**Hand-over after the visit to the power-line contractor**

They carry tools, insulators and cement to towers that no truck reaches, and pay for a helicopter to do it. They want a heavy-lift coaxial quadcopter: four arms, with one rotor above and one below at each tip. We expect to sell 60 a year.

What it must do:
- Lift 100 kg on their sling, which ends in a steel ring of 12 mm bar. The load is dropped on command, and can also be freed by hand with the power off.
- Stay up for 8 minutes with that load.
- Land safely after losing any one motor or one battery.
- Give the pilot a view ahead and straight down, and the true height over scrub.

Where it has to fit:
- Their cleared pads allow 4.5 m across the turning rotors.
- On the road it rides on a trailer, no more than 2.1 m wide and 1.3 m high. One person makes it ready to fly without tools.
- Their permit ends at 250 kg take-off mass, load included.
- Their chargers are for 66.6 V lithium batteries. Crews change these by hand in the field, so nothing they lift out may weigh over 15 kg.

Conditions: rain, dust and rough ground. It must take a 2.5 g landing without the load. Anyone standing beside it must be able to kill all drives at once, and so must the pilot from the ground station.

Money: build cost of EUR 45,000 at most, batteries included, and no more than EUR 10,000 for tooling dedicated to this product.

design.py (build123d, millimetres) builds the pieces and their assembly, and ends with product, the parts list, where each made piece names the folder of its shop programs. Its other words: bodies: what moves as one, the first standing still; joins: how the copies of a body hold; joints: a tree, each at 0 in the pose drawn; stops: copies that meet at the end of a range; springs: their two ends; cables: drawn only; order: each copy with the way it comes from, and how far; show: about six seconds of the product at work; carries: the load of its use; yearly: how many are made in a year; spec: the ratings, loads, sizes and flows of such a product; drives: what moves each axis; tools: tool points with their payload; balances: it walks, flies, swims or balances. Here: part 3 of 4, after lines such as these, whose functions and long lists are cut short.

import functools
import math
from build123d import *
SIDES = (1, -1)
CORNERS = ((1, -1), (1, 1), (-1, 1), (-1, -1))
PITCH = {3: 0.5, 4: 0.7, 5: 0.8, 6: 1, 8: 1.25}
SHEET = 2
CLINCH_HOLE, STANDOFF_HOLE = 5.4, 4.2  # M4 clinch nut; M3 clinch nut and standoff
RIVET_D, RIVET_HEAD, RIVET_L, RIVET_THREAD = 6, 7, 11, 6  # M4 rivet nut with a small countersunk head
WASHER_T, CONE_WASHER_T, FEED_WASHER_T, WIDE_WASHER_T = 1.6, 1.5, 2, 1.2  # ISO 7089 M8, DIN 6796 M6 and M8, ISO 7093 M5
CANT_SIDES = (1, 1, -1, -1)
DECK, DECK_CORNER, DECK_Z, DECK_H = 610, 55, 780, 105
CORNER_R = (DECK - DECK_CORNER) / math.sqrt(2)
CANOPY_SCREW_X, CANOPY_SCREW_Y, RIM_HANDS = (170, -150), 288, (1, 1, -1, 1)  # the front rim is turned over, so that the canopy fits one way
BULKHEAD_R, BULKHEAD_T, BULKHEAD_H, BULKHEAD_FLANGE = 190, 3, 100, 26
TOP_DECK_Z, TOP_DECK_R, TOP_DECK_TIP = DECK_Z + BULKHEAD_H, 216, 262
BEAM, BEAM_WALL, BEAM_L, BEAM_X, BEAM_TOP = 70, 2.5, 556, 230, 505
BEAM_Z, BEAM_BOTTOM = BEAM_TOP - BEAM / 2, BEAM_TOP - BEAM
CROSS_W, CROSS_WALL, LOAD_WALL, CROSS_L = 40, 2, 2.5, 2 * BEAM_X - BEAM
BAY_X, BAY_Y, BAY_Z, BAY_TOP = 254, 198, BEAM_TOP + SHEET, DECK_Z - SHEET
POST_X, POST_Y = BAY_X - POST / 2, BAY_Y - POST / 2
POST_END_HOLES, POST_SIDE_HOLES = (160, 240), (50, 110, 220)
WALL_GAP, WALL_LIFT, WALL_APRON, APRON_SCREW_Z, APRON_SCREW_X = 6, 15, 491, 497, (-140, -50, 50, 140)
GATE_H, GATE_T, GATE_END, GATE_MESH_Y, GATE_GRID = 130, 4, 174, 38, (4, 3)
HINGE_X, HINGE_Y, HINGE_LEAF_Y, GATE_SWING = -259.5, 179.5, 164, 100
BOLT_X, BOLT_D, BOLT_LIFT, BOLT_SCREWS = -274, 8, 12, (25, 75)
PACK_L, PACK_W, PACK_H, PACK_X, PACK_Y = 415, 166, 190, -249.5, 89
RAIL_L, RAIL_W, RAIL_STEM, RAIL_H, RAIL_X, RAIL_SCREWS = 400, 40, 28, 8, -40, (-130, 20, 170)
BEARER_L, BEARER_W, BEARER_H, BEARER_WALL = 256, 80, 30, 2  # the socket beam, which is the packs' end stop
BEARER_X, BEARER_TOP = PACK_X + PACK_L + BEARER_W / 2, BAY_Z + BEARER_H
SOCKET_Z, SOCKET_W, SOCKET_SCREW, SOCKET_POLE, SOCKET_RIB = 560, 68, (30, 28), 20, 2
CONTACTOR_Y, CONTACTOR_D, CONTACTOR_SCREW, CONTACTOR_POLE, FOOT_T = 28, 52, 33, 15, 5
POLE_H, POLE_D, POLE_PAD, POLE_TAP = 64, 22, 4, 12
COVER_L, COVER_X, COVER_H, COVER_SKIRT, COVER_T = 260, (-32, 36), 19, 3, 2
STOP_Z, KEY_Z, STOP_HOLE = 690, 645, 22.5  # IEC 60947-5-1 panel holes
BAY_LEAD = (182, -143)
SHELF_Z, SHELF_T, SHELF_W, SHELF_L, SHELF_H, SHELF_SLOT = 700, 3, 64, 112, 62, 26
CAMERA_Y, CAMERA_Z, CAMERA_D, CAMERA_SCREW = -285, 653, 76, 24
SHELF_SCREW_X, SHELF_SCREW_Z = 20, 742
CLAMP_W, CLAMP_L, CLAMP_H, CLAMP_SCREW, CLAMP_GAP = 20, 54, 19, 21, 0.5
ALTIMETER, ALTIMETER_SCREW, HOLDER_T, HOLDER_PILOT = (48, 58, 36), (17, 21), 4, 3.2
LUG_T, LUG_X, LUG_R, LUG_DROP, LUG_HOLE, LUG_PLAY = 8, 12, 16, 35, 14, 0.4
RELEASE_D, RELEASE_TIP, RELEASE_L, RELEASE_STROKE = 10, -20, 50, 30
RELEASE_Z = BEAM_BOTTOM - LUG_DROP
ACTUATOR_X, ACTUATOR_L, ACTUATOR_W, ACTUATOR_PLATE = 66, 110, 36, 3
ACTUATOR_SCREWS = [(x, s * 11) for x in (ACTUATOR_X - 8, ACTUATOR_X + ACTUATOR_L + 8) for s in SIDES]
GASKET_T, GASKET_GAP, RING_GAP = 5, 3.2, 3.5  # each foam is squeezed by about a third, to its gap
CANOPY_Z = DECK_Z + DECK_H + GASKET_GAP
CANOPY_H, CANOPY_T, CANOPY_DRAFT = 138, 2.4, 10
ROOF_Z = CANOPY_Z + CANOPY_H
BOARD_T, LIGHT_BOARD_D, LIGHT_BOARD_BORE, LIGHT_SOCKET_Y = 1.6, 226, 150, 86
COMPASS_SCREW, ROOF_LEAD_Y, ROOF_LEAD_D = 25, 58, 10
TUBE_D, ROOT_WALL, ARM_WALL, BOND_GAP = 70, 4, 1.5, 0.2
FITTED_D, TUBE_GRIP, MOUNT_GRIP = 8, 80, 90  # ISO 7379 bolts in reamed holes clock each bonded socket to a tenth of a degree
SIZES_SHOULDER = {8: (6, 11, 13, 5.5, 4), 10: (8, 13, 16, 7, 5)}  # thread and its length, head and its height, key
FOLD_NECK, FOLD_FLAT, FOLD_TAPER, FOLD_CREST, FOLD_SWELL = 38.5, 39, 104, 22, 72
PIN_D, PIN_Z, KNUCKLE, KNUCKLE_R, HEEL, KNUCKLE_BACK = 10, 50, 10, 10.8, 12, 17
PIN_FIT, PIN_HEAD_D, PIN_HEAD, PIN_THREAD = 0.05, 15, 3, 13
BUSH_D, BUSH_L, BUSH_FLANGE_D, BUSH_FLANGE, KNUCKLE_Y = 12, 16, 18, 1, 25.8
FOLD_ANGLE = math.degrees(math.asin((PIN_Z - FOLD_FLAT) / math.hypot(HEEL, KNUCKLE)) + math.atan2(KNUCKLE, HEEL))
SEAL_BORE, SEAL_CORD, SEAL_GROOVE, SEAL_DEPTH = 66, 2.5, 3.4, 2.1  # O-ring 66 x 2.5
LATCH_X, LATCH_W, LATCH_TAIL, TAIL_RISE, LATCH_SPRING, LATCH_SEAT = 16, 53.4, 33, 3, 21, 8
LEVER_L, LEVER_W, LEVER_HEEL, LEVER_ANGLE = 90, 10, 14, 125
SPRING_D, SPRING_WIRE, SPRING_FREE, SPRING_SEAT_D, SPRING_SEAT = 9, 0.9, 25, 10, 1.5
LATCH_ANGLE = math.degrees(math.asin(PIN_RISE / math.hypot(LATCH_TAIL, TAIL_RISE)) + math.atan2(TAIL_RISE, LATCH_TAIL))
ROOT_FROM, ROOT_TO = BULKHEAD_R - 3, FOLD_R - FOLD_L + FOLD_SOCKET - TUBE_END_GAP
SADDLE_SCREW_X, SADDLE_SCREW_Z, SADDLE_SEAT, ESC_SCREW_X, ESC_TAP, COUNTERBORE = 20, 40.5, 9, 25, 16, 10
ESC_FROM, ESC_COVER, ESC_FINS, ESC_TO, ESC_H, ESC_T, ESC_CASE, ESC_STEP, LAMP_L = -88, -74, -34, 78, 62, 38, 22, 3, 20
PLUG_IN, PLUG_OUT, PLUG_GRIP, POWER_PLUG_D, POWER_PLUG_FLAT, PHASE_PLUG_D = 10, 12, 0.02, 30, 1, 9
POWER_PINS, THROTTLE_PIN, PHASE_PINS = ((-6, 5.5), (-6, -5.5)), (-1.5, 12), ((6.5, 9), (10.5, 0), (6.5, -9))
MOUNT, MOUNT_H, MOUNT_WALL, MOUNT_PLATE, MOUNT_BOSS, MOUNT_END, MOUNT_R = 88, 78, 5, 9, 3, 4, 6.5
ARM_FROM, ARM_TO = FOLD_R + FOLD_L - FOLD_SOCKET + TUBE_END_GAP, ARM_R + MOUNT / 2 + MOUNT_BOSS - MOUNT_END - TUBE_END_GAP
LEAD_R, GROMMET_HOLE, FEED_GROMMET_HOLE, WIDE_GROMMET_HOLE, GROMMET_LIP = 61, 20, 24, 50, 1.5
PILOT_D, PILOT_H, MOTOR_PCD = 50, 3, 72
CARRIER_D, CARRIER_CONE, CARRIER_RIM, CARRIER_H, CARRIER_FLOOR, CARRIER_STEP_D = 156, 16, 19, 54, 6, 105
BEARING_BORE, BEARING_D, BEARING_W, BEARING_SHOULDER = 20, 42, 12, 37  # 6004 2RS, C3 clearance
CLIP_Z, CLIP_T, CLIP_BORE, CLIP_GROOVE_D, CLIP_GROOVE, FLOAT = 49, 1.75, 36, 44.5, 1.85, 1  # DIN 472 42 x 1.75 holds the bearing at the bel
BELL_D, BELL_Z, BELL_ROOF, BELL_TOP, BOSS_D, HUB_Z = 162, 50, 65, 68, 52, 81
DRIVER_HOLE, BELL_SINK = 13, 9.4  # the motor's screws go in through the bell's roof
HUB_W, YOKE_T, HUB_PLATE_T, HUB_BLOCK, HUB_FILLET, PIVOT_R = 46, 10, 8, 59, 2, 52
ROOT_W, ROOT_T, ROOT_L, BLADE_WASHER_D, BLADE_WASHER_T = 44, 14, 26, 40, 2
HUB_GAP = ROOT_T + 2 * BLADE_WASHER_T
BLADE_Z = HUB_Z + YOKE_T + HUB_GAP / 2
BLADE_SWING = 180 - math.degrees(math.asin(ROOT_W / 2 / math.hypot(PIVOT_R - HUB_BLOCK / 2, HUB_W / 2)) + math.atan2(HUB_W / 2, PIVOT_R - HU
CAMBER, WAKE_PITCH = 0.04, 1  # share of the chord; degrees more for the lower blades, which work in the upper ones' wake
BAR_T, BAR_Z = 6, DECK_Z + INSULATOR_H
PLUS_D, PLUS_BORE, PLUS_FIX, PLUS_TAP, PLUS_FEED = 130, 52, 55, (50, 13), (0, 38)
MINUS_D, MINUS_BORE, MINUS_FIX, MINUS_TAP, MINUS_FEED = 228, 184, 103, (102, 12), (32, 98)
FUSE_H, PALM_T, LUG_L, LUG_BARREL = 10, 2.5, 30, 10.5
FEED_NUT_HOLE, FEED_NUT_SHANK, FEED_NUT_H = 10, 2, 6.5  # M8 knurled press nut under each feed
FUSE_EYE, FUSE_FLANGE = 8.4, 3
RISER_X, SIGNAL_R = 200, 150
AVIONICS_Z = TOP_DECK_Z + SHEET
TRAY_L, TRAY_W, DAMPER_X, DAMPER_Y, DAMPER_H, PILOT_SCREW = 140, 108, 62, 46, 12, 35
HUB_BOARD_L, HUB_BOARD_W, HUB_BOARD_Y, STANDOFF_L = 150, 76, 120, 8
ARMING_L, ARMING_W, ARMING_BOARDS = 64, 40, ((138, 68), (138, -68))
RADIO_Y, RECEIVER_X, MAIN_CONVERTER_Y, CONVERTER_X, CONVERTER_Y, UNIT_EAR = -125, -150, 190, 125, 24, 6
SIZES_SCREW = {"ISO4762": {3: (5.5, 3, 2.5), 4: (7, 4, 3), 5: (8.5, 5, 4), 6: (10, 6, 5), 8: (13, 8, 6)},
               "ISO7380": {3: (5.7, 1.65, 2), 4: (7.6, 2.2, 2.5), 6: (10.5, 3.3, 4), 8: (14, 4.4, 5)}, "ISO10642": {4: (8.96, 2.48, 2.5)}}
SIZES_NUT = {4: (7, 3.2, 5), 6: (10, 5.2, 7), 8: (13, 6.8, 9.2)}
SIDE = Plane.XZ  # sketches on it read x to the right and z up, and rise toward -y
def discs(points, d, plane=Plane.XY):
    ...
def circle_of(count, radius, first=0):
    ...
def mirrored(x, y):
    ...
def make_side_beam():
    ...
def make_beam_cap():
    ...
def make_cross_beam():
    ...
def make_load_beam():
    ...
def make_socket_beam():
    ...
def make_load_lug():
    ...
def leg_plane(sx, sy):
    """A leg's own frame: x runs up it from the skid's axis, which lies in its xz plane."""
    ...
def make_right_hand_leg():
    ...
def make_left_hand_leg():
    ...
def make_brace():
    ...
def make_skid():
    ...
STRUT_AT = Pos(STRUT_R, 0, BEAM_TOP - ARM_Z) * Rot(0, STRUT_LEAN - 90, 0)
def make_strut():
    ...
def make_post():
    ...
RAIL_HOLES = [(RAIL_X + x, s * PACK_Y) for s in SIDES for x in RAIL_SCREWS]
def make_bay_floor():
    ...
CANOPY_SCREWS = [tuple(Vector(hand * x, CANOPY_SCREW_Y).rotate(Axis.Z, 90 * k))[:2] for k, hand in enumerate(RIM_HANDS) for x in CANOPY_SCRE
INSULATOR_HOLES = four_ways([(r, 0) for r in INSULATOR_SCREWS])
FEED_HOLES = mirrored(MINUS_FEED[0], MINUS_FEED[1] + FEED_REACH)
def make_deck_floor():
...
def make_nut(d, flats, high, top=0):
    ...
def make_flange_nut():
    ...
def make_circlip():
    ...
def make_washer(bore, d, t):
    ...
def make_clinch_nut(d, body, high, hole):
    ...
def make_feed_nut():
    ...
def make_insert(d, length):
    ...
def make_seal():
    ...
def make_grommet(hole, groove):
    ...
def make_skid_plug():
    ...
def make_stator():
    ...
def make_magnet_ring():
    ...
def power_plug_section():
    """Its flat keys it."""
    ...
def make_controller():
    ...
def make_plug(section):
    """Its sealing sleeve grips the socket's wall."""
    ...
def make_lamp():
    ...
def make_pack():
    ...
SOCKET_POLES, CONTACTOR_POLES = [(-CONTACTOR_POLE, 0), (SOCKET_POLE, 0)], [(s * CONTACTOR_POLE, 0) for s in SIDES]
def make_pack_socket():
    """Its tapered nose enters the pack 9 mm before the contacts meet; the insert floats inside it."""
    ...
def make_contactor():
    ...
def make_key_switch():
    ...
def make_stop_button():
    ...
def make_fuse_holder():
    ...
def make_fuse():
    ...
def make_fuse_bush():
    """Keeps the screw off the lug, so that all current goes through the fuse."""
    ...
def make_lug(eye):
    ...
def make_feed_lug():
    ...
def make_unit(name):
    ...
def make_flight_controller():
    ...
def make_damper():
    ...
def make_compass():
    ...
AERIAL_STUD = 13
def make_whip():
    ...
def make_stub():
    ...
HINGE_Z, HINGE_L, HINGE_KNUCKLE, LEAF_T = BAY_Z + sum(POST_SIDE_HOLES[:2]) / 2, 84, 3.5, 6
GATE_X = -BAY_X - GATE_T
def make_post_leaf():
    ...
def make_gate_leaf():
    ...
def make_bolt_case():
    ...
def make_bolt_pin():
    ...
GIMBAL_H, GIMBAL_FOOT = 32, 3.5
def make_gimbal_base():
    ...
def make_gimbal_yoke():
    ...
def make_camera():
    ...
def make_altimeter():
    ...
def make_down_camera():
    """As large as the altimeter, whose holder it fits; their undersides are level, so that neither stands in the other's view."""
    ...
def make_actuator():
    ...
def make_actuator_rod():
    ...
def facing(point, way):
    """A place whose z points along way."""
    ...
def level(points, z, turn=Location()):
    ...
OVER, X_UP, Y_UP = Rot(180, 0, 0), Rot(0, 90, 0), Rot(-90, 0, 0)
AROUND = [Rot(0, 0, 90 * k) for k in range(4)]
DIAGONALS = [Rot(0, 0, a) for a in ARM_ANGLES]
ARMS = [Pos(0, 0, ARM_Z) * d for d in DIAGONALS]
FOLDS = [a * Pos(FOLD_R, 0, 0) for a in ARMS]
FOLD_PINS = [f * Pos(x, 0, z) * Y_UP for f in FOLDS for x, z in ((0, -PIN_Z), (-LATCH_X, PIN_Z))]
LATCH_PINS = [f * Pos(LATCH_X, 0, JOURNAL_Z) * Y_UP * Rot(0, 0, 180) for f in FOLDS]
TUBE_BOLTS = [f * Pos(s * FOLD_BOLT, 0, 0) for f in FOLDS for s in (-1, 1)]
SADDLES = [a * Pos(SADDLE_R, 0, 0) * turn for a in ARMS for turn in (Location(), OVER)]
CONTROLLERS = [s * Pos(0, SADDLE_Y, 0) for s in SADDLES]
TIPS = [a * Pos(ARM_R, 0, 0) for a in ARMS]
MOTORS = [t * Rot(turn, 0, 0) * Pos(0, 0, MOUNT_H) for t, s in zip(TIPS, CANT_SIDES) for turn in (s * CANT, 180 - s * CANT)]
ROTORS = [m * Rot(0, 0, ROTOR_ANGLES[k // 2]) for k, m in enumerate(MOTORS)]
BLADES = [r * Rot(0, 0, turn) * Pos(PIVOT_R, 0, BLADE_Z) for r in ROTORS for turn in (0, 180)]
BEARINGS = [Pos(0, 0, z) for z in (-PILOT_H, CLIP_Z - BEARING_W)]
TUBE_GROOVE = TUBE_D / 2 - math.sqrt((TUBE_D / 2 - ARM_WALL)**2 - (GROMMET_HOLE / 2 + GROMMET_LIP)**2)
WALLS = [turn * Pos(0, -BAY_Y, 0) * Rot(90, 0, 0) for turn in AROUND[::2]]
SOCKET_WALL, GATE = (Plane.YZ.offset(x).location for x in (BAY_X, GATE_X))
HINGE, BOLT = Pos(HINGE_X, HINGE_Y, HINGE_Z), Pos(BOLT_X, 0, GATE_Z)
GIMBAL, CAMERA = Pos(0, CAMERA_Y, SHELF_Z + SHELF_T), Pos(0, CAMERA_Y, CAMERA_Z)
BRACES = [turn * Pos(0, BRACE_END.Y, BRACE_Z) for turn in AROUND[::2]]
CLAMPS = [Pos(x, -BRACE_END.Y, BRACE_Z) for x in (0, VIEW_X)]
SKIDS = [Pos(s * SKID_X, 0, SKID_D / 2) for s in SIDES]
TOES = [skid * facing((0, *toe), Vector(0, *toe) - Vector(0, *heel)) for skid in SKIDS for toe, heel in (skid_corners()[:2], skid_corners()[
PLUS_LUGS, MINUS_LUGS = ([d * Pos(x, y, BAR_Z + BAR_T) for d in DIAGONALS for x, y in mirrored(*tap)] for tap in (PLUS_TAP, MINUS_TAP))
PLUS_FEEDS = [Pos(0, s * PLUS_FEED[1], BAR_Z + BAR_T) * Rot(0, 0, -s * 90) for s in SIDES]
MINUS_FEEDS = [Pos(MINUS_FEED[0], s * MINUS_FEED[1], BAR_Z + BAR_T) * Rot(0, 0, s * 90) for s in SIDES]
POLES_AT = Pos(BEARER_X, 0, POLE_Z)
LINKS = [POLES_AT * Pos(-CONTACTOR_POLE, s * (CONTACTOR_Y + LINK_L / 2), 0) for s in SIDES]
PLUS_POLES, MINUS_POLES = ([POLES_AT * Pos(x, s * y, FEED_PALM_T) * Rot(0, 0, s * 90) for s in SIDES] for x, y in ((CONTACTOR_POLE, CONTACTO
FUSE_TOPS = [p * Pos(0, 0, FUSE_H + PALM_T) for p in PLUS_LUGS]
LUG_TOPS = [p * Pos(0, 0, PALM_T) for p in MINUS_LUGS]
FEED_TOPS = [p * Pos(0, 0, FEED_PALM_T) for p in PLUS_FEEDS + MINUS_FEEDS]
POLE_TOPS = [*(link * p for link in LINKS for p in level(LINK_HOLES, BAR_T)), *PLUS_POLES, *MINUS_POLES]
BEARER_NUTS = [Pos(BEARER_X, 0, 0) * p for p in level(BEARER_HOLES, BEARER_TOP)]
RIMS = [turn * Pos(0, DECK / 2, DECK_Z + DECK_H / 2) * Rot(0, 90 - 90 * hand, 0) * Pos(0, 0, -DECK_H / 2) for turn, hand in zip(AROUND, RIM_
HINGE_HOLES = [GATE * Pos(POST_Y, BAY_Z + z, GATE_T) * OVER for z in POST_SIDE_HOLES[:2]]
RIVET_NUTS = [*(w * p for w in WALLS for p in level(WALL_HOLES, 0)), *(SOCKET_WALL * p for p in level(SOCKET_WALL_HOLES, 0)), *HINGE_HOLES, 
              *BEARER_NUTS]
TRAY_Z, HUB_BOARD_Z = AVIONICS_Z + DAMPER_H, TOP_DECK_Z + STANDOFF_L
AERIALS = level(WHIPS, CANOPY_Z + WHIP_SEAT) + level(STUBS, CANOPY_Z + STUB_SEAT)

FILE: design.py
SCREWS = {"Saddle screw": "ISO4762 M5x20", "Controller screw": "ISO4762 M5x35", "Motor screw": "ISO4762 M6x16", "Bell screw": "ISO10642 M4x25",
          "Shaft screw": "ISO7380 M8x20", "Hub screw": "ISO4762 M6x60", "Wall screw": "ISO7380 M4x12", "Socket wall screw": "ISO7380 M4x12",
          "Socket screw": "ISO4762 M4x16", "Pole screw": "ISO4762 M8x16", "Cover screw": "ISO7380 M4x8", "Gate screw": "ISO7380 M4x10", "Hinge screw": "ISO7380 M4x12",
          "Bracket screw": "ISO7380 M4x12", "Rail screw": "ISO10642 M4x12", "Gimbal screw": "ISO4762 M3x8", "Altimeter screw": "ISO4762 M4x10", "Actuator screw": "ISO4762 M4x14",
          "Insulator screw": "ISO4762 M4x25", "Busbar screw": "ISO4762 M4x14", "Fuse screw": "ISO4762 M6x25", "Lug screw": "ISO4762 M6x10", "Feed screw": "ISO4762 M8x20",
          "Deck screw": "ISO7380 M4x8", "Unit screw": "ISO4762 M3x6", "Tray screw": "ISO4762 M3x6", "Flight controller screw": "ISO4762 M3x6", "Board screw": "ISO4762 M3x6",
          "Compass screw": "ISO4762 M3x8", "Cap screw": "ISO7380 M4x12", "Canopy screw": "ISO4762 M5x120"}


def screws(name, places):
    return [p * make_screw(SCREWS[name]) for p in places]


def copies(piece, places):
    return [p * piece for p in places]


if __name__ == "__main__":
    clinch_nut, m3_clinch_nut = make_clinch_nut(4, 7.9, 2, CLINCH_HOLE), make_clinch_nut(3, 6.3, 1.5, STANDOFF_HOLE)
    grommet, wide_grommet, lamp = make_grommet(GROMMET_HOLE, SHEET), make_grommet(WIDE_GROMMET_HOLE, SHEET), make_lamp()
    m8_washer, flange_nut, feed_lug, converter = make_washer(8.4, 16, WASHER_T), make_flange_nut(), make_feed_lug(), make_unit("Converter")
    m4_nut, m8_nut = (make_nut(d, *SIZES_NUT[d]) for d in (4, 8))
    assembly = Compound(children=[
        *copies(make_side_beam(), [Pos(s * BEAM_X, 0, BEAM_Z) * AROUND[1] for s in SIDES]),  # Side beam
        *copies(make_beam_cap(), [Pos(x * BEAM_X, y * BEAM_L / 2, BEAM_Z) * Rot(-y * 90, 0, 0) for x, y in CORNERS]),  # Beam cap
        *copies(make_cross_beam(), [turn * Pos(0, CROSS_W / 2 - BAY_Y, BEAM_Z) for turn in AROUND[::2]]),  # Cross beam
        Pos(0, 0, BEAM_Z) * make_load_beam(),  # Load beam-1
        *copies(make_load_lug(), [Pos(0, 0, RELEASE_Z) * Plane.YZ.offset(s * LUG_X - LUG_T / 2).location for s in SIDES]),  # Load lug
        *copies(make_right_hand_leg(), [leg_plane(s, s).location for s in SIDES]),  # Right-hand leg
        *copies(make_left_hand_leg(), [leg_plane(s, -s).location for s in SIDES]),  # Left-hand leg
        *copies(make_brace(), BRACES),  # Brace
        *copies(make_skid(), SKIDS),  # Skid
        *copies(make_skid_plug(), TOES),  # Skid plug
        Pos(0, 0, BEAM_TOP) * make_bay_floor(),  # Bay floor-1
        *copies(clinch_nut, level(RAIL_HOLES, BEAM_TOP, OVER)),  # Rail nut
        Pos(BEARER_X, 0, BAY_Z + BEARER_H / 2) * make_socket_beam(),  # Socket beam-1
        *copies(make_post(), [Pos(x * POST_X, y * POST_Y, BAY_Z) for x, y in CORNERS]),  # Post
        *copies(make_strut(), [a * STRUT_AT for a in ARMS]),  # Strut
        Pos(0, 0, BAY_TOP) * make_deck_floor(),  # Deck floor-1
        *copies(clinch_nut, level(INSULATOR_HOLES, BAY_TOP, OVER)),  # Insulator nut
        *copies(make_bulkhead(), [d * Pos(BULKHEAD_R, 0, DECK_Z) for d in DIAGONALS]),  # Bulkhead
        *copies(clinch_nut, level(DECK_HOLES, TOP_DECK_Z - BULKHEAD_T, OVER)),  # Deck nut
        *copies(make_corner_block(), [d * Pos(CORNER_R, 0, DECK_Z) for d in DIAGONALS]),  # Corner block
        *copies(make_rim(), RIMS),  # Rim
        *copies(make_screw_guide(), level(CANOPY_SCREWS, BAY_TOP)),  # Screw guide
        *copies(make_root_tube(), [a * Pos(ROOT_FROM, 0, 0) for a in ARMS]),  # Root tube
        *copies(make_rivet_nut(), RIVET_NUTS),  # Rivet nut
        *copies(make_lug_bush(), [facing((s * LUG_X - LUG_T / 2, 0, RELEASE_Z), (-1, 0, 0)) for s in SIDES]),  # Lug bush

        *copies(make_pack_rail(), [Pos(RAIL_X, s * PACK_Y, BAY_Z) for s in SIDES]),  # Pack rail
        *screws("Rail screw", level(RAIL_HOLES, BAY_Z + RAIL_H - (RAIL_SINK - SIZES_SCREW["ISO10642"][4][0]) / 2)),  # Rail screw
        *copies(make_bay_wall(), WALLS),  # Bay wall
        *screws("Wall screw", [w * p for w in WALLS for p in level(WALL_HOLES, SHEET)]),  # Wall screw
        SOCKET_WALL * make_socket_wall(),  # Socket wall-1
        *screws("Socket wall screw", [SOCKET_WALL * p for p in level(SOCKET_WALL_HOLES, SHEET)]),  # Socket wall screw
        *copies(make_pack_socket(), level(mirrored(BEARER_X, PACK_Y), BEARER_TOP)),  # Pack socket
        *copies(make_contactor(), level(mirrored(BEARER_X, CONTACTOR_Y), BEARER_TOP)),  # Contactor
        *screws("Socket screw", [p * Pos(0, 0, FOOT_T) for p in BEARER_NUTS]),  # Socket screw
        *copies(make_contactor_link(), LINKS),  # Contactor link
        *screws("Pole screw", [p * Pos(0, 0, FEED_WASHER_T) for p in POLE_TOPS]),  # Pole screw
        POLES_AT * make_pole_cover(),  # Pole cover-1
        *screws("Cover screw", [POLES_AT * p for p in level(COVER_HOLES, COVER_H + COVER_T)]),  # Cover screw
        SOCKET_WALL * Pos(0, STOP_Z, SHEET) * make_stop_button(),  # Stop button-1
        SOCKET_WALL * Pos(0, KEY_Z, SHEET) * make_key_switch(),  # Key switch-1
        *copies(make_nut(22, 27, 4), [SOCKET_WALL * p for p in level(SWITCH_HOLES, 0, OVER)]),  # Stop button nut
        *copies(make_fuse_holder(), [SOCKET_WALL * p for p in level(FUSE_HOLES, SHEET)]),  # Fuse holder
        *copies(make_nut(12, 15, 3), [SOCKET_WALL * p for p in level(FUSE_HOLES, 0, OVER)]),  # Fuse holder nut
        GATE * make_gate(),  # Gate-1
        GATE * Pos(0, PAD_Z, GATE_T) * make_gate_pad(),  # Gate pad-1
        HINGE * make_post_leaf(),  # Post leaf-1
        HINGE * make_gate_leaf(),  # Gate leaf-1
        BOLT * make_bolt_case(),  # Bolt case-1
        BOLT * make_bolt_pin(),  # Bolt pin-1
        *screws("Gate screw", [GATE * p for p in level(GATE_HOLES, GATE_T)]),  # Gate screw
        *screws("Hinge screw", [p * Pos(0, 0, SHEET) for p in HINGE_HOLES]),  # Hinge screw
        *copies(make_pack(), [Pos(PACK_X, s * PACK_Y, BAY_Z) for s in SIDES]),  # Battery pack

        Pos(0, SHELF_Y, SHELF_Z) * make_camera_bracket(),  # Camera bracket-1
        *screws("Bracket screw", [WALLS[0] * p for p in level(SHELF_HOLES, SHEET + SHELF_T)]),  # Bracket screw
        *copies(m4_nut, [WALLS[0] * p for p in level(SHELF_HOLES, 0, OVER)]),  # Bracket nut
        WALLS[0] * Pos(0, SHELF_SCREW_Z, 0) * make_grommet(GROMMET_HOLE, SHEET + SHELF_T),  # Camera grommet-1
        *copies(m3_clinch_nut, level([(s * CAMERA_SCREW, CAMERA_Y) for s in SIDES], SHELF_Z, OVER)),  # Gimbal nut
        GIMBAL * make_gimbal_base(),  # Gimbal base-1
        CAMERA * make_gimbal_yoke(),  # Gimbal yoke-1
        CAMERA * make_camera(),  # Camera-1
        *screws("Gimbal screw", [GIMBAL * Pos(s * CAMERA_SCREW, 0, GIMBAL_FOOT) for s in SIDES]),  # Gimbal screw
        *copies(make_altimeter_clamp(), CLAMPS),  # Altimeter clamp
        *copies(make_altimeter_holder(), CLAMPS),  # Altimeter holder
        *copies(make_tapping_screw(), [c * p for c in CLAMPS for p in level(mirrored(0, CLAMP_SCREW), CLAMP_H)]),  # Clamp screw
        CLAMPS[0] * Pos(0, 0, -CLAMP_H) * make_altimeter(),  # Altimeter-1
        CLAMPS[1] * Pos(0, 0, -CLAMP_H) * make_down_camera(),  # Down camera-1
        *screws("Altimeter screw", [c * p for c in CLAMPS for p in level(ALTIMETER_HOLES, HOLDER_T - CLAMP_H)]),  # Altimeter screw
        Pos(0, 0, RELEASE_Z) * make_actuator(),  # Actuator-1
        Pos(RELEASE_TIP + RELEASE_L, 0, RELEASE_Z) * X_UP * make_actuator_rod(),  # Actuator rod-1
        Pos(RELEASE_TIP, 0, RELEASE_Z) * X_UP * make_release_pin(),  # Release pin-1
        *screws("Actuator screw", level(ACTUATOR_SCREWS, BEAM_BOTTOM - ACTUATOR_PLATE, OVER)),  # Actuator screw

        *copies(grommet, level([BAY_LEAD], BEAM_TOP) + level(SIGNAL_HOLES, TOP_DECK_Z)),  # Grommet
        *copies(make_grommet(FEED_GROMMET_HOLE, SHEET), level(FEED_HOLES, BAY_TOP)),  # Feed grommet
        *copies(wide_grommet, level([(0, 0), (RISER_X, 0)], BAY_TOP) + level([(RISER_X, 0)], TOP_DECK_Z)),  # Wide grommet
        *copies(make_insulator(), [Pos(0, 0, DECK_Z) * turn for turn in AROUND]),  # Insulator
        *screws("Insulator screw", level(INSULATOR_HOLES, BAR_Z)),  # Insulator screw
        Pos(0, 0, BAR_Z) * make_plus_busbar(),  # Plus busbar-1
        Pos(0, 0, BAR_Z) * make_minus_busbar(),  # Minus busbar-1
        *copies(make_feed_nut(), level(mirrored(*PLUS_FEED) + mirrored(*MINUS_FEED), BAR_Z, OVER)),  # Feed nut
        *screws("Busbar screw", level(circle_of(4, PLUS_FIX) + circle_of(4, MINUS_FIX), BAR_Z + BAR_T)),  # Busbar screw
        *copies(make_fuse(), PLUS_LUGS),  # Fuse
        *copies(make_lug(FUSE_EYE), [p * Pos(0, 0, FUSE_H) for p in PLUS_LUGS]),  # Fuse lug
        *copies(make_lug(6.4), MINUS_LUGS),  # Cable lug
        *copies(make_fuse_bush(), FUSE_TOPS),  # Fuse bush
        *copies(make_washer(6.4, 14, CONE_WASHER_T), [p * Pos(0, 0, FUSE_FLANGE) for p in FUSE_TOPS] + LUG_TOPS),  # Cone washer
        *screws("Fuse screw", [p * Pos(0, 0, FUSE_FLANGE + CONE_WASHER_T) for p in FUSE_TOPS]),  # Fuse screw
        *copies(feed_lug, PLUS_FEEDS + [p * OVER for p in PLUS_POLES]),  # Plus feed lug
        *copies(feed_lug, MINUS_FEEDS + [p * OVER for p in MINUS_POLES]),  # Minus feed lug
        *copies(make_washer(8.4, 18, FEED_WASHER_T), FEED_TOPS + POLE_TOPS),  # Feed washer

        *screws("Feed screw", [p * Pos(0, 0, FEED_WASHER_T) for p in FEED_TOPS]),  # Feed screw
        *screws("Lug screw", [p * Pos(0, 0, CONE_WASHER_T) for p in LUG_TOPS]),  # Lug screw

        Pos(0, 0, TOP_DECK_Z) * make_top_deck(),  # Top deck-1
        *copies(m3_clinch_nut, level(DAMPERS + UNIT_HOLES, TOP_DECK_Z, OVER)),  # Unit nut
        *screws("Deck screw", level(DECK_HOLES, AVIONICS_Z)),  # Deck screw
        Pos(0, RADIO_Y, AVIONICS_Z) * make_unit("Radio"),  # Radio-1
        Pos(RECEIVER_X, 0, AVIONICS_Z) * make_unit("Receiver"),  # Receiver-1
        Pos(0, MAIN_CONVERTER_Y, AVIONICS_Z) * converter,  # Main converter-1
        *copies(converter, level(CONVERTERS, AVIONICS_Z)),  # Avionics converter
        *screws("Unit screw", level(UNIT_HOLES, AVIONICS_Z + SHEET)),  # Unit screw
        *copies(make_damper(), level(DAMPERS, AVIONICS_Z)),  # Damper
        Pos(0, 0, TRAY_Z) * make_tray(),  # Tray-1
        *screws("Tray screw", level(DAMPERS, TRAY_Z + SHEET)),  # Tray screw
        Pos(0, 0, TRAY_Z + SHEET) * make_flight_controller(),  # Flight controller-1
        *screws("Flight controller screw", [Pos(s * PILOT_SCREW, 0, TRAY_Z) * OVER for s in SIDES]),  # Flight controller screw
        *copies(make_washer(3, STANDOFF_HOLE, STANDOFF_L), level(STANDOFFS, TOP_DECK_Z)),  # Standoff
        Pos(0, HUB_BOARD_Y, HUB_BOARD_Z) * make_hub_board(),  # Hub board-1
        *copies(make_arming_board(), level(ARMING_BOARDS, HUB_BOARD_Z)),  # Arming board
        *screws("Board screw", level(STANDOFFS, HUB_BOARD_Z + BOARD_T)),  # Board screw

        Pos(0, 0, DECK_Z + DECK_H) * make_gasket(),  # Gasket-1
        Pos(0, 0, CANOPY_Z) * make_canopy(),  # Canopy-1
        *copies(make_canopy_block(), [turn * Pos(hand * x, 0, CANOPY_Z) for turn, hand in zip(AROUND, RIM_HANDS) for x in CANOPY_SCREW_X]),  # Canopy block
        *copies(make_insert(5, 10), level(CANOPY_SCREWS, DECK_Z + DECK_H, OVER)),  # Block insert
        *copies(make_washer(5.3, 15, WIDE_WASHER_T), level(CANOPY_SCREWS, BAY_TOP, OVER)),  # Canopy washer
        *screws("Canopy screw", level(CANOPY_SCREWS, BAY_TOP - WIDE_WASHER_T, OVER)),  # Canopy screw
        Pos(0, ROOF_LEAD_Y, ROOF_Z - CANOPY_T) * make_grommet(ROOF_LEAD_D, CANOPY_T),  # Roof grommet-1
        *copies(make_whip(), AERIALS[:2]),  # Whip aerial
        *copies(make_stub(), AERIALS[2:]),  # Stub aerial
        *copies(m8_nut, [p * Pos(0, 0, -CANOPY_T) * OVER for p in AERIALS]),  # Aerial nut
        Pos(0, 0, ROOF_Z) * make_compass(),  # Compass-1
        *screws("Compass screw", level(COMPASS_HOLES, ROOF_Z - CANOPY_T, OVER)),  # Compass screw
        Pos(0, 0, ROOF_Z) * make_light_board(),  # Light board-1
        Pos(0, 0, ROOF_Z) * make_ring_gasket(),  # Ring gasket-1
        Pos(0, 0, ROOF_Z + RING_GAP) * make_light_ring(),  # Light ring-1
        Pos(0, 0, ROOF_Z) * make_cap(),  # Cap-1
        *copies(make_insert(4, 8), level(CAP_SCREWS, ROOF_Z + BOARD_T, OVER)),  # Cap insert
        *screws("Cap screw", level(CAP_SCREWS, ROOF_Z - CANOPY_T, OVER)),  # Cap screw

        *copies(make_root_fold(), FOLDS),  # Root fold
        *copies(make_arm_fold(), FOLDS),  # Arm fold
        *copies(make_seal(), [f * Pos(SEAL_CORD / 2 - SEAL_DEPTH, 0, 0) * X_UP for f in FOLDS]),  # Fold seal
        *copies(make_fold_bush(), [f * Pos(0, s * KNUCKLE_Y, -PIN_Z) * Rot(-s * 90, 0, 0) for f in FOLDS for s in SIDES]),  # Fold bush
        *copies(make_fold_pin(), [p * Pos(0, 0, FOLD_FLAT) for p in FOLD_PINS]),  # Fold pin
        *copies(make_latch_pin(), [p * Pos(0, 0, FOLD_FLAT) for p in LATCH_PINS]),  # Latch pin
        *copies(m8_washer, [p * Pos(0, 0, -FOLD_FLAT) * OVER for p in FOLD_PINS + LATCH_PINS]),  # Fold washer
        *copies(m8_nut, [p * Pos(0, 0, -FOLD_FLAT - WASHER_T) * OVER for p in FOLD_PINS + LATCH_PINS]),  # Fold nut
        *copies(make_lock_lever(), [f * Pos(-LATCH_X, 0, PIN_Z) for f in FOLDS]),  # Lock lever
        *copies(make_latch(), [f * Pos(LATCH_X, 0, PIN_Z) for f in FOLDS]),  # Latch
        *copies(make_latch_spring(), [f * Pos(LATCH_X + LATCH_SPRING, 0, FOLD_FLAT - SPRING_SEAT) for f in FOLDS]),  # Latch spring
        *copies(m8_washer, [p * turn * Pos(0, 0, FOLD_FLAT) for p in TUBE_BOLTS for turn in (Location(), OVER)]),  # Tube washer
        *copies(make_shoulder_screw(FITTED_D, TUBE_GRIP), [p * Pos(0, 0, FOLD_FLAT + WASHER_T) for p in TUBE_BOLTS]),  # Tube bolt
        *copies(flange_nut, [p * Pos(0, 0, -FOLD_FLAT - WASHER_T) * OVER for p in TUBE_BOLTS]),  # Tube nut
        *copies(make_arm_tube(), [a * Pos(ARM_FROM, 0, 0) for a in ARMS]),  # Arm tube
        *copies(make_grommet(GROMMET_HOLE, TUBE_GROOVE), [t * turn * Pos(-LEAD_R, 0, TUBE_D / 2 - TUBE_GROOVE) for t in TIPS for turn in (Location(), OVER)]),  # Tube grommet
        *copies(make_saddle(), SADDLES),  # Saddle
        *screws("Saddle screw", [p * Pos(s * SADDLE_SCREW_X, SADDLE_SEAT, SADDLE_SCREW_Z) * Y_UP for p in SADDLES for s in SIDES]),  # Saddle screw
        *copies(make_controller(), CONTROLLERS),  # Controller
        *copies(lamp, CONTROLLERS[:2] + CONTROLLERS[6:]),  # Red lamp
        *copies(lamp, CONTROLLERS[2:6]),  # Green lamp
        *screws("Controller screw", [p * Pos(s * ESC_SCREW_X, ESC_CASE, 0) * Y_UP for p in CONTROLLERS for s in SIDES]),  # Controller screw
        *copies(make_plug(power_plug_section()), CONTROLLERS),  # Power plug
        *copies(make_plug(discs([(0, 0)], PHASE_PLUG_D, SIDE)), [p * Pos(x, 0, z) for p in CONTROLLERS for x, z in PHASE_PINS]),  # Phase plug
        *copies(make_motor_mount(), [t if s > 0 else t * OVER for t, s in zip(TIPS, CANT_SIDES)]),  # Motor mount
        *copies(m8_washer, [t * turn * Pos(0, MOUNT / 2, 0) * Y_UP for t in TIPS for turn in (Location(), OVER)]),  # Mount washer
        *copies(make_shoulder_screw(FITTED_D, MOUNT_GRIP), [t * Pos(0, MOUNT / 2 + WASHER_T, 0) * Y_UP for t in TIPS]),  # Mount bolt
        *copies(flange_nut, [t * Pos(0, -MOUNT / 2 - WASHER_T, 0) * Y_UP * OVER for t in TIPS]),  # Mount nut

        *copies(make_stator_carrier(), MOTORS),  # Stator carrier
        *copies(make_stator(), MOTORS),  # Stator
        *copies(make_bearing_ring(27.6, BEARING_D, BEARING_D), [m * b for m in MOTORS for b in BEARINGS]),  # Bearing outer ring
        *copies(make_bearing_ring(BEARING_BORE, 27, BEARING_BORE), [r * b for r in ROTORS for b in BEARINGS]),  # Bearing inner ring
        *copies(make_circlip(), [m * Pos(0, 0, CLIP_Z) for m in MOTORS]),  # Bearing circlip
        *copies(make_bearing_spacer(), [r * Pos(0, 0, BEARING_W - PILOT_H) for r in ROTORS]),  # Bearing spacer
        *screws("Motor screw", [m * p for m in MOTORS for p in level(MOTOR_HOLES, CARRIER_FLOOR)]),  # Motor screw
        *copies(make_motor_shaft(), ROTORS),  # Motor shaft
        *copies(make_washer(8.4, 23, 4), [r * Pos(0, 0, -PILOT_H - 4) for r in ROTORS]),  # Shaft washer
        *screws("Shaft screw", [r * Pos(0, 0, -PILOT_H - 4) * OVER for r in ROTORS]),  # Shaft screw
        *copies(make_bell(), ROTORS),  # Bell
        *screws("Bell screw", [r * p for r in ROTORS for p in level(BELL_HOLES, HUB_Z - (BELL_SINK - SIZES_SCREW["ISO10642"][4][0]) / 2)]),  # Bell screw
        *copies(make_magnet_ring(), ROTORS),  # Magnet ring
        *copies(make_hub_yoke(), [r * Pos(0, 0, HUB_Z) for r in ROTORS]),  # Hub yoke
        *copies(make_hub_plate(), [r * Pos(0, 0, BLADE_Z + HUB_GAP / 2) for r in ROTORS]),  # Hub plate
        *screws("Hub screw", [r * p for r in ROTORS for p in level(HUB_HOLES, BLADE_Z + HUB_GAP / 2 + HUB_PLATE_T)]),  # Hub screw
        *copies(make_blade(-1), [b for k, b in enumerate(BLADES) if k % 4 < 2]),  # Upper blade
        *copies(make_blade(1, WAKE_PITCH), [b * OVER for k, b in enumerate(BLADES) if k % 4 > 1]),  # Lower blade
        *copies(make_blade_washer(), [b * Pos(0, 0, z) for b in BLADES for z in (-HUB_GAP / 2, ROOT_T / 2)]),  # Blade washer
        *copies(make_shoulder_screw(PIVOT_HOLE, BLADE_GRIP), [b * Pos(0, 0, HUB_GAP / 2 + HUB_PLATE_T) for b in BLADES]),  # Blade bolt
        *copies(m8_washer, [b * Pos(0, 0, -HUB_GAP / 2 - YOKE_T) * OVER for b in BLADES]),  # Yoke washer
        *copies(m8_nut, [b * Pos(0, 0, -HUB_GAP / 2 - YOKE_T - WASHER_T) * OVER for b in BLADES]),  # Blade nut
    ])


# ---------------------------------------------------------------- the product

def each(name, count, k=0):
    """The names of the k-th lot of count copies."""
    return [f"{name}-{k * count + i + 1}" for i in range(count)]


def one(name, k=0):
    return f"{name}-{k + 1}"


def at(place, *point):
    return [round(v, 2) for v in (place * Pos(*point)).position]


def along(place, *way):
    return [round(v, 6) for v in (place * Pos(*way)).position - place.position]


def made(name, material, finish, **more):
    return {name: {"folder": name.lower().replace(" ", "_").replace("-", "_"), "material": material, "finish": finish, **more}}


def bought(name, what, finish, grams, material="plastic", **more):
    return {name: {"bought": what, "finish": finish, "grams": grams, "material": material, **more}}


def thread(d, start, end, male=False, pitch=None):
    return {"male": male, "d": d, "pitch": pitch or PITCH[d], "from": list(start), "to": list(end)}


def shoulder_screw(name, d, grip, grams):
    thread_d, thread_l = SIZES_SHOULDER[d][:2]
    return bought(name, f"shoulder screw {d} x {grip}, M{thread_d}, to ISO 7379, class 12.9, zinc flake", "zinc steel", grams, "steel", threads=[thread(thread_d, (0, 0, -grip), (0, 0, -grip - thread_l), True)])


def pole_threads(points):
    return [thread(8, (x, y, POLE_H), (x, y, POLE_H - POLE_TAP)) for x, y in points]


AL6061, AL7075, AL5052 = "aluminium 6061-T6", "aluminium 7075-T6", "aluminium 5052-H32"
STEEL = "alloy steel 42CrMo4"  # quenched and tempered as sold
GREY, BLACK, OLIVE, BRIGHT, ANODISED = "#4a4b4d paint", "#161617 paint", "#4b5a28 paint", "aluminium", "#161617 anodised"
MOTOR = "frameless outrunner motor 144 x 28, 36 slots 42 poles, 46 rpm/V, 66.6 V, 195 A peak"
ESC = "field-oriented speed controller 18S, 100 V 200 A, IP56, isolated throttle input, with 2 W navigation lamp"
GIMBAL_UNIT, ACTUATOR = "two-axis gimbal camera with brushless servo motors, 12 V 8 W, CAN, Ethernet video", "linear actuator 12 V 30 W, 30 mm stroke, 1000 N, self-locking, with end switches, 4 A current limit and hand wheel, CAN"
HINGE_UNIT, BOLT_UNIT = "butt hinge 84 mm, rear fixing", "spring bolt 8 mm, 12 mm throw"
FEED_LUG, PIN_THREADS = "right-angle crimp cable lug 95 mm2 M8, barrel sleeved", [thread(8, (0, 0, -PIN_GRIP), (0, 0, -PIN_GRIP - PIN_THREAD), True)]

PIECES = {
    **{k: v for name in ("Side beam", "Cross beam", "Load beam", "Socket beam", "Right-hand leg", "Left-hand leg", "Brace", "Skid", "Post", "Strut", "Corner block", "Root tube", "Screw guide")
       for k, v in made(name, AL6061, GREY).items()},
    **{k: v for name in ("Beam cap", "Load lug", "Bay floor", "Deck floor", "Bulkhead", "Rim") for k, v in made(name, AL5052, GREY).items()},
    **{k: v for name in ("Bay wall", "Socket wall", "Gate") for k, v in made(name, AL5052, "#353638 paint").items()},
    **{k: v for name in ("Camera bracket", "Top deck", "Tray") for k, v in made(name, AL5052, BLACK).items()},
    **made("Pack rail", "acetal (POM)", "black plastic"), **made("Gate pad", "foam", "black rubber"), **made("Altimeter clamp", "PA12", "black plastic"), **made("Altimeter holder", "PA12", "black plastic"),
    **made("Release pin", STEEL, "nickel"), **made("Lug bush", "phosphor bronze", "bronze"), **made("Insulator", "phenolic laminate", "#7a4a22 plastic"),
    **made("Plus busbar", "copper", "tin"), **made("Minus busbar", "copper", "tin"), **made("Hub board", "FR4", "green plastic"), **made("Light board", "FR4", "white plastic"),
    **made("Contactor link", "copper", "tin"), **made("Pole cover", "PA12", "black plastic"), **made("Arming board", "FR4", "green plastic"),
    **made("Gasket", "foam", "black rubber"), **made("Ring gasket", "foam", "black rubber"),
    **made("Canopy", "ASA", OLIVE), **made("Canopy block", "PA12", "black plastic"), **made("Light ring", "acrylic", "#3fd9d0 plastic"), **made("Cap", "PA12", "#2c2c2f plastic"),
    **made("Root fold", AL7075, BRIGHT), **made("Arm fold", AL7075, BRIGHT), **made("Latch", AL7075, ANODISED), **made("Latch spring", "stainless steel 304", "stainless steel"),
    **made("Fold pin", STEEL, "nickel", threads=PIN_THREADS), **made("Latch pin", STEEL, "nickel", threads=PIN_THREADS), **made("Lock lever", STEEL, "blackened steel"), **made("Fold bush", "phosphor bronze", "bronze"),
    **made("Arm tube", AL7075, OLIVE), **made("Saddle", AL6061, ANODISED), **made("Motor mount", AL6061, BRIGHT),
    **made("Stator carrier", AL6061, "#303133 anodised"), **made("Bell", AL6061, ANODISED), **made("Motor shaft", STEEL, "nickel"), **made("Bearing spacer", AL7075, BRIGHT),
    **made("Hub yoke", AL7075, ANODISED), **made("Hub plate", AL7075, ANODISED), **made("Blade washer", "acetal (POM)", "black plastic"),

    **{name: {"bought": size, "finish": "stainless steel"} for name, size in SCREWS.items()},
    **{name: {"bought": "CLINCH M4"} for name in ("Rail nut", "Insulator nut", "Deck nut")}, **{name: {"bought": "CLINCH M3"} for name in ("Gimbal nut", "Unit nut")},
    **{name: {"bought": "ISO7089 M8", "finish": "stainless steel"} for name in ("Tube washer", "Mount washer", "Fold washer", "Yoke washer")},
    **{name: {"bought": f"ISO10511 M{d}", "finish": "stainless steel"} for name, d in (("Bracket nut", 4), ("Fold nut", 8), ("Blade nut", 8), ("Aerial nut", 8))},
    "Clamp screw": {"bought": "TAPPING 4.2x32", "finish": "stainless steel"}, "Standoff": {"bought": "STANDOFF M3x8"}, "Cap insert": {"bought": "INSERT M4x8"}, "Block insert": {"bought": "INSERT M5x10"},
    "Fold seal": {"bought": "ORING 66x2.5"}, "Bearing outer ring": {"bought": "BEARING 6004"}, "Bearing inner ring": {"bought": "BEARING 6004"},
    **bought("Shaft washer", "DIN 6340 heavy washer 8.4 x 23 x 4", "zinc steel", 11, "steel"),
    **bought("Cone washer", "DIN 6796 conical spring washer 6.4 x 14 x 1.5, pressed flat", "stainless steel", 1.4, "stainless steel"),
    **bought("Feed washer", "DIN 6796 conical spring washer 8.4 x 18 x 2, pressed flat", "stainless steel", 3, "stainless steel"),
    **bought("Feed nut", "knurled press nut M8, 13 across flats, for a 10 mm hole", "zinc steel", 5.5, "steel", threads=[thread(8, (0, 0, FEED_NUT_H), (0, 0, -FEED_NUT_SHANK))]),
    **bought("Canopy washer", "ISO 7093 wide washer 5.3 x 15 x 1.2", "stainless steel", 1.5, "stainless steel"),
    **bought("Bearing circlip", "DIN 472 internal circlip 42 x 1.75", "blackened steel", 5, "spring steel", flexible=True),
    **shoulder_screw("Blade bolt", PIVOT_HOLE, BLADE_GRIP, 35), **shoulder_screw("Tube bolt", FITTED_D, TUBE_GRIP, 39), **shoulder_screw("Mount bolt", FITTED_D, MOUNT_GRIP, 43),
    **{k: v for name in ("Tube nut", "Mount nut") for k, v in bought(name, "flange locknut M6", "zinc steel", 3.5, "steel", threads=[thread(6, (0, 0, 0), (0, 0, SIZES_NUT[6][1]))]).items()},
    **bought("Rivet nut", "knurled blind rivet nut M4 x 11, small countersunk head", "stainless steel", 1.2, "stainless steel", threads=[thread(4, (0, 0, RIVET_THREAD - RIVET_L), (0, 0, -RIVET_L))]),
    **bought("Skid plug", "ribbed rubber tube plug 32", "grey rubber", 12, "rubber"),
    **bought("Grommet", "rubber grommet 20 x 16", "black rubber", 1, "rubber"), **bought("Tube grommet", "rubber grommet 20 x 16, wide groove", "black rubber", 2, "rubber"),
    **bought("Camera grommet", "rubber grommet 20 x 16 for 5 mm panels", "black rubber", 2, "rubber"), **bought("Wide grommet", "rubber grommet 50 x 46", "black rubber", 4, "rubber"),
    **bought("Feed grommet", "rubber grommet 24 x 20", "black rubber", 2, "rubber"), **bought("Roof grommet", "rubber grommet 10 x 6", "black rubber", 0.5, "rubber"),
    **bought("Stator", MOTOR, "copper", 1300, "steel"), **bought("Magnet ring", MOTOR, "steel", 660, "steel"),
    **bought("Upper blade", "carbon folding propeller blade 59 x 25 in, from a balanced pair, clockwise", "#0c0c0d plastic", 280, "carbon fibre"),
    # The lower blades are of the other hand, not upper ones turned over, so that both rotors lift
    **bought("Lower blade", "carbon folding propeller blade 59 x 28 in, from a balanced pair, anticlockwise", "#0c0c0d plastic", 280, "carbon fibre"),
    **bought("Controller", ESC, "#55575a paint", 520, "aluminium"),
    **bought("Power plug", "keyed, latching two-pole plug 100 V 200 A with signal pins", "black plastic", 24), **bought("Phase plug", "sleeved 8 mm bullet plug 200 A", "black plastic", 6),
    **bought("Red lamp", ESC, "#f0281e plastic", 15), **bought("Green lamp", ESC, "#2fd455 plastic", 15),
    **bought("Battery pack", "lithium battery pack 18S 66.6 V 49 Ah, semi-solid cells, with protection board, two-way switch that closes once seated and matched in voltage, thermistor and 600 A fuse",
             "#2b2d26 plastic", 11000),
    **bought("Pack socket", "touch-proof blind-mate battery socket 100 V 600 A, 1000 A for 30 s, floating 2 mm each way, with auxiliary and signal pins", "black plastic", 320,
             threads=[*pole_threads(SOCKET_POLES), thread(4, (SOCKET_RIB, 0, POLE_H + COVER_H), (SOCKET_RIB, 0, POLE_H + COVER_H - 9))]),
    **bought("Contactor", "sealed DC contactor 100 V 600 A, 1000 A for 30 s, with pre-charge circuit, coil 12 V 2 W", "black plastic", 480, threads=pole_threads(CONTACTOR_POLES)),
    **bought("Stop button", "emergency stop switch 22 mm, latching, two poles, 24 V 3 A", "red plastic", 35, threads=[thread(22, (0, 0, 0), (0, 0, -12), True, 1)]),
    **bought("Key switch", "key switch 22 mm, two poles, 24 V 3 A", "black plastic", 45, threads=[thread(22, (0, 0, 0), (0, 0, -12), True, 1)]),
    **bought("Stop button nut", "panel nut M22 x 1", "black plastic", 3, threads=[thread(22, (0, 0, 0), (0, 0, 4), False, 1)]),
    **bought("Fuse holder", "sealed panel fuse holder with 5 x 20 fuse, 5 A 125 V DC", "black plastic", 8, threads=[thread(12, (0, 0, 0), (0, 0, -12), True, 1)]),
    **bought("Fuse holder nut", "panel nut M12 x 1", "black plastic", 1, threads=[thread(12, (0, 0, 0), (0, 0, 3), False, 1)]),
    **bought("Post leaf", HINGE_UNIT, "black paint", 14, "aluminium"),
    **bought("Gate leaf", HINGE_UNIT, "black paint", 24, "aluminium", threads=[thread(4, (GATE_X - HINGE_X, HINGE_LEAF_Y - HINGE_Y, z), (GATE_X - HINGE_X - LEAF_T, HINGE_LEAF_Y - HINGE_Y, z)) for z in (BAY_Z + h - HINGE_Z for h in POST_SIDE_HOLES[:2])]),
    **bought("Bolt case", BOLT_UNIT, BRIGHT, 70, "aluminium", threads=[thread(4, (GATE_X - BOLT_X, 0, z), (GATE_X - BOLT_X - 8, 0, z)) for z in BOLT_SCREWS]), **bought("Bolt pin", BOLT_UNIT, "stainless steel", 50, "stainless steel"),
    **bought("Gimbal base", GIMBAL_UNIT, "#55575a paint", 110), **bought("Gimbal yoke", GIMBAL_UNIT, "#2c2c2f paint", 90), **bought("Camera", GIMBAL_UNIT, "#55575a paint", 200),
    **bought("Altimeter", "radar altimeter sensor 12 V 2 W, CAN", "#2c2c2f plastic", 90, threads=[thread(4, (x, y, 0), (x, y, -9)) for x, y in ALTIMETER_HOLES]),
    **bought("Down camera", "sealed fixed camera 2 W, Ethernet video, fed through its lead", "#2c2c2f plastic", 90, threads=[thread(4, (x, y, 0), (x, y, -9)) for x, y in ALTIMETER_HOLES]),
    **bought("Actuator", ACTUATOR, "black paint", 450, "aluminium"), **bought("Actuator rod", ACTUATOR, "stainless steel", 25, "stainless steel", threads=[thread(6, (0, 0, 0), (0, 0, -10), True)]),
    **bought("Fuse", "stud fuse 200 A 80 V, 8.4 mm hole", "#d8d4c8 plastic", 14), **bought("Fuse bush", "glass-epoxy insulating bush for M6, 8 x 10, flange 15 x 3", "#b9b27a plastic", 1),
    **bought("Fuse lug", "crimp cable lug 25 mm2 M8", "tin", 12, "copper"), **bought("Cable lug", "crimp cable lug 25 mm2 M6", "tin", 12, "copper"),
    **bought("Plus feed lug", FEED_LUG, "tin", 55, "copper"), **bought("Minus feed lug", FEED_LUG, "tin", 55, "copper"),
    **bought("Radio", "data and video radio 9 to 16 V 8 W, with two Ethernet ports, one of them with a current-limited 2 W feed for a camera, and two cut-off outputs", "black paint", 140, "aluminium"), **bought("Receiver", "dual-antenna RTK receiver 5 V 1.5 W", "black paint", 60, "aluminium"),
    **bought("Main converter", "isolated DC-DC converter 100 V to 12 V 8 A", BRIGHT, 85, "aluminium"),
    **bought("Avionics converter", "isolated DC-DC converter 100 V to 12 V 5 A and 5 V 3 A", BRIGHT, 85, "aluminium"),
    **bought("Flight controller", "flight controller 5 V 3 W with two supply inputs, three inertial units and barometer", "#d9661f paint", 80, "aluminium", threads=[thread(3, (s * PILOT_SCREW, 0, 0), (s * PILOT_SCREW, 0, 6)) for s in SIDES]),
    **bought("Damper", "rubber-metal bobbin mount 12 x 12 M3", "black rubber", 3, "steel", threads=[thread(3, (0, 0, 0), (0, 0, -5), True), thread(3, (0, 0, DAMPER_H), (0, 0, DAMPER_H - 5))]),
    **bought("Compass", "satellite receiver with compass 5 V 0.5 W", "black plastic", 50, threads=[thread(3, (x, y, 0), (x, y, 8)) for x, y in COMPASS_HOLES]),
    **bought("Whip aerial", "whip antenna 1.4 GHz, sealed M8 stud", "black plastic", 20, threads=[thread(8, (0, 0, 0), (0, 0, -AERIAL_STUD), True)]),
    **bought("Stub aerial", "helical RTK antenna, sealed M8 stud", "#2c2d26 plastic", 30, threads=[thread(8, (0, 0, 0), (0, 0, -AERIAL_STUD), True)]),
}

PLACES = ("front right", "rear right", "rear left", "front left")
ROTOR_NAMES = [f"{place} {deck} rotor" for place in PLACES for deck in ("upper", "lower")]
BLADE_NAMES = [f"{rotor} blade {b}" for rotor in ROTOR_NAMES for b in (1, 2)]
BLADE_COPIES = [one("Upper blade" if k % 4 < 2 else "Lower blade", k // 4 * 2 + k % 2) for k in range(len(BLADES))]
LAMPS = each("Red lamp", 2) + each("Green lamp", 4) + each("Red lamp", 2, 1)
LEGS = ["Left-hand leg-1", "Right-hand leg-1", "Left-hand leg-2", "Right-hand leg-2"]  # in the order of CORNERS
FRAME = "frame"


def stator_side(m):
    return [one("Stator carrier", m), one("Stator", m), *each("Bearing outer ring", 2, m), one("Bearing circlip", m), *each("Motor screw", 4, m)]


def rotor_side(m):
    lots = (("Motor shaft", 1), ("Shaft washer", 1), ("Shaft screw", 1), ("Bearing inner ring", 2), ("Bell", 1), ("Magnet ring", 1), ("Hub yoke", 1), ("Hub plate", 1), ("Hub screw", 4),
            ("Bell screw", 2), ("Bearing spacer", 1), ("Blade washer", 4), ("Blade bolt", 2), ("Yoke washer", 2), ("Blade nut", 2))
    return [c for name, count in lots for c in each(name, count, m)]


def outer_arm(k):
    lots = (("Arm fold", 1), ("Fold bush", 2), ("Latch spring", 1), ("Arm tube", 1), ("Tube grommet", 2), ("Saddle", 2), ("Saddle screw", 4), ("Controller", 2), ("Controller screw", 4),
            ("Power plug", 2), ("Phase plug", 6), ("Latch pin", 1), ("Motor mount", 1), ("Mount bolt", 1), ("Mount washer", 2), ("Mount nut", 1))
    return [*(c for name, count in lots for c in each(name, count, k)), *LAMPS[2 * k:2 * k + 2], one("Fold washer", len(FOLD_PINS) + k), one("Fold nut", len(FOLD_PINS) + k),
            one("Tube bolt", 2 * k + 1), *each("Tube washer", 2, 2 * k + 1), one("Tube nut", 2 * k + 1), *stator_side(2 * k), *stator_side(2 * k + 1)]


BODIES = {FRAME: ["Side beam-1"],
          **{f"{place} arm": outer_arm(k) for k, place in enumerate(PLACES)}, **{f"{place} latch": [one("Latch", k)] for k, place in enumerate(PLACES)},
          **{f"{place} lock": [one("Lock lever", k)] for k, place in enumerate(PLACES)},
          **{name: rotor_side(m) for m, name in enumerate(ROTOR_NAMES)}, **{name: [c] for name, c in zip(BLADE_NAMES, BLADE_COPIES)},
          "gate": ["Gate-1", "Gate pad-1", "Gate leaf-1", "Bolt case-1", *each("Gate screw", 4)], "gate bolt": ["Bolt pin-1"], "rear pack": ["Battery pack-1"], "front pack": ["Battery pack-2"],
          "gimbal yoke": ["Gimbal yoke-1"], "camera": ["Camera-1"], "release pin": ["Release pin-1", "Actuator rod-1"]}


def joint(name, kind, on, moves, place, axis, span=None, **more):
    return {"name": name, "type": kind, "on": on, "moves": moves, "at": at(place, 0, 0, 0), "axis": along(place, *axis), **({"range": [round(v, 1) for v in span]} if span else {}), **more}


LATCH_OPEN, FOLDED, SWING = round(LATCH_ANGLE, 1), round(FOLD_ANGLE, 1), round(BLADE_SWING, 1)
JOINTS = [
    *[joint(f"{p} fold", "hinge", FRAME, f"{p} arm", f * Pos(0, 0, -PIN_Z), (0, 1, 0), (0, FOLDED), after={f"{p} lock": LEVER_ANGLE, f"{p} latch": LATCH_OPEN},
            holds_by=[one("Latch", k), one("Lock lever", k)])
      for k, (p, f) in enumerate(zip(PLACES, FOLDS))],
    *[joint(f"{p} latch", "hinge", f"{p} arm", f"{p} latch", f * Pos(LATCH_X, 0, PIN_Z), (0, 1, 0), (0, LATCH_OPEN), after={f"{p} lock": LEVER_ANGLE}) for p, f in zip(PLACES, FOLDS)],
    *[joint(f"{p} lock", "hinge", FRAME, f"{p} lock", f * Pos(-LATCH_X, 0, PIN_Z), (0, 1, 0), (0, LEVER_ANGLE)) for p, f in zip(PLACES, FOLDS)],
    *[joint(name, "hinge", f"{PLACES[m // 2]} arm", name, MOTORS[m], (0, 0, -1)) for m, name in enumerate(ROTOR_NAMES)],
    *[joint(name, "hinge", ROTOR_NAMES[b // 2], name, BLADES[b], (0, 0, 1), (-SWING, SWING), holds_by=[one("Blade washer", 2 * b + 1), BLADE_COPIES[b]]) for b, name in enumerate(BLADE_NAMES)],
    joint("camera pan", "hinge", FRAME, "gimbal yoke", CAMERA, (0, 0, 1), (-120, 120)),
    joint("camera tilt", "hinge", "gimbal yoke", "camera", CAMERA, (1, 0, 0), (-20, 90)),
    joint("load release", "slide", FRAME, "release pin", Pos(0, 0, RELEASE_Z), (1, 0, 0), (0, RELEASE_STROKE)),
    joint("gate", "hinge", FRAME, "gate", HINGE, (0, 0, -1), (0, GATE_SWING), after={"gate bolt": BOLT_LIFT}, holds_by=["Bolt pin-1", "Bay floor-1"]),
    joint("gate bolt", "slide", "gate", "gate bolt", BOLT, (0, 0, 1), (0, BOLT_LIFT)),
    *[joint(name, "slide", FRAME, name, Pos(0, s * PACK_Y, BAY_Z), (-1, 0, 0), (0, PACK_L + 40), comes_out=True, after={"gate bolt": BOLT_LIFT, "gate": GATE_SWING}) for name, s in zip(("rear pack", "front pack"), SIDES)],
]

STOPS = [*[stop for k, p in enumerate(PLACES) for stop in (
    {"joint": f"{p} fold", "at": 0, "between": [one("Arm fold", k), one("Root fold", k)]}, {"joint": f"{p} fold", "at": FOLDED, "between": [one("Arm fold", k), one("Root fold", k)]},
    *({"joint": f"{p} latch", "at": end, "between": [one("Latch", k), one("Arm fold", k)]} for end in (0, LATCH_OPEN)),
    {"joint": f"{p} lock", "at": 0, "between": [one("Lock lever", k), one("Tube bolt", 2 * k)]}, {"joint": f"{p} lock", "at": LEVER_ANGLE, "between": [one("Lock lever", k), one("Root fold", k)]})],
    {"joint": "gate", "at": 0, "between": ["Gate-1", "Post-4"]}, *[{"joint": "gate bolt", "at": end, "between": ["Bolt pin-1", "Bolt case-1"]} for end in (0, BOLT_LIFT)],
    *[{"joint": name, "at": 0, "between": [one("Battery pack", k), "Socket beam-1"]} for k, name in enumerate(("rear pack", "front pack"))]]


def joined(how, first, others):
    return [[first, other, how] for other in others]


RIVETED = [*(name for posts, beam in (((0, 3), 0), ((2, 1), 1)) for name in (*(one("Post", k) for k in posts for _ in POST_END_HOLES), *[one("Cross beam", beam)] * len(APRON_SCREW_X))),
           *(one("Post", k) for k in (1, 0) for _ in POST_SIDE_HOLES), *["Post-3"] * len(HINGE_HOLES), *["Load beam-1"] * len(ACTUATOR_SCREWS),
           *["Socket beam-1"] * len(BEARER_NUTS)]  # in the order of RIVET_NUTS
RIVETS = each("Rivet nut", len(RIVET_NUTS))
DECK_INSERTS = each("Standoff", len(STANDOFFS)) + each("Unit nut", len(DAMPERS + UNIT_HOLES))
FLOOR_GROMMETS, DECK_GROMMETS = each("Feed grommet", 2) + each("Wide grommet", 2), each("Grommet", 5)[1:] + ["Wide grommet-3"]

# The frame is TIG welded. Tubes, stators, magnet rings and canopy blocks are bonded with epoxy, the light ring and the fold seals with silicone; gate pad and ring gasket are self-adhesive.
# Saddles and controllers are bedded in sealant round the cable windows; cams and pins are greased.
# Each screw that has no locknut or cone washer is set with threadlocker, or has a nylon patch where it passes through plastic.
JOINS = [
    *[j for beam in ("Cross beam-1", "Cross beam-2", "Load beam-1", "Bay floor-1") for j in joined("weld", beam, each("Side beam", 2))],
    *joined("weld", "Load beam-1", each("Load lug", 2)), ["Bay floor-1", "Socket beam-1", "weld"], *joined("weld", "Deck floor-1", each("Screw guide", len(CANOPY_SCREWS))),
    *[j for k, (x, y) in enumerate(CORNERS) for j in (
        *joined("weld", one("Side beam", x < 0), [one("Beam cap", k), LEGS[k], one("Strut", k)]), *joined("weld", LEGS[k], [one("Skid", x < 0), one("Brace", y < 0)]),
        *joined("weld", one("Post", k), ["Bay floor-1", "Deck floor-1"]), *joined("weld", "Deck floor-1", [one("Bulkhead", k), one("Corner block", k), one("Rim", k)]),
        *joined("weld", one("Root tube", k), [one("Strut", k), one("Bulkhead", k), one("Corner block", k)]), *joined("weld", one("Bulkhead", k), [one("Bulkhead", (k + 1) % 4), one("Rim", (k + 3) % 4)]),
        *joined("weld", one("Rim", k), [one("Corner block", (k + 1) % 4), one("Corner block", (k + 2) % 4), *each("Screw guide", 2, k)]),
        *joined("press", one("Bulkhead", k), each("Deck nut", 2, k)), [one("Skid", k // 2), one("Skid plug", k), "press"],
        *joined("glue", one("Root fold", k), [one("Root tube", k), one("Fold seal", k)]), *joined("glue", one("Arm tube", k), [one("Arm fold", k), one("Motor mount", k)]),
        *joined("press", one("Arm fold", k), each("Fold bush", 2, k)), *joined("snap", one("Arm tube", k), each("Tube grommet", 2, k)), *joined("clamp", one("Arm tube", k), each("Saddle", 2, k)))],
    *joined("press", "Bay floor-1", each("Rail nut", 6)), *joined("press", "Deck floor-1", each("Insulator nut", 8)), *joined("press", "Top deck-1", DECK_INSERTS),
    *joined("press", "Camera bracket-1", each("Gimbal nut", 2)), *[[name, nut, "press"] for name, nut in zip(RIVETED, RIVETS)], *[[one("Load lug", k), one("Lug bush", k), "press"] for k in range(2)],
    *joined("press", "Plus busbar-1", each("Feed nut", 2)), *joined("press", "Minus busbar-1", each("Feed nut", 2, 1)),
    *joined("glue", "Light ring-1", ["Cap-1", "Ring gasket-1"]), ["Canopy-1", "Roof grommet-1", "snap"],
    *joined("glue", "Canopy-1", each("Canopy block", 8)), *[[block, insert, "press"] for block, insert in zip(each("Canopy block", 8), each("Block insert", 8))],
    *joined("press", "Cap-1", each("Cap insert", 4)), *joined("clamp", "Brace-2", each("Altimeter clamp", 2) + each("Altimeter holder", 2)), ["Gate-1", "Gate pad-1", "glue"],
    *joined("snap", "Deck floor-1", FLOOR_GROMMETS), ["Bay floor-1", "Grommet-1", "snap"], ["Bay wall-1", "Camera grommet-1", "snap"], *joined("snap", "Top deck-1", DECK_GROMMETS),
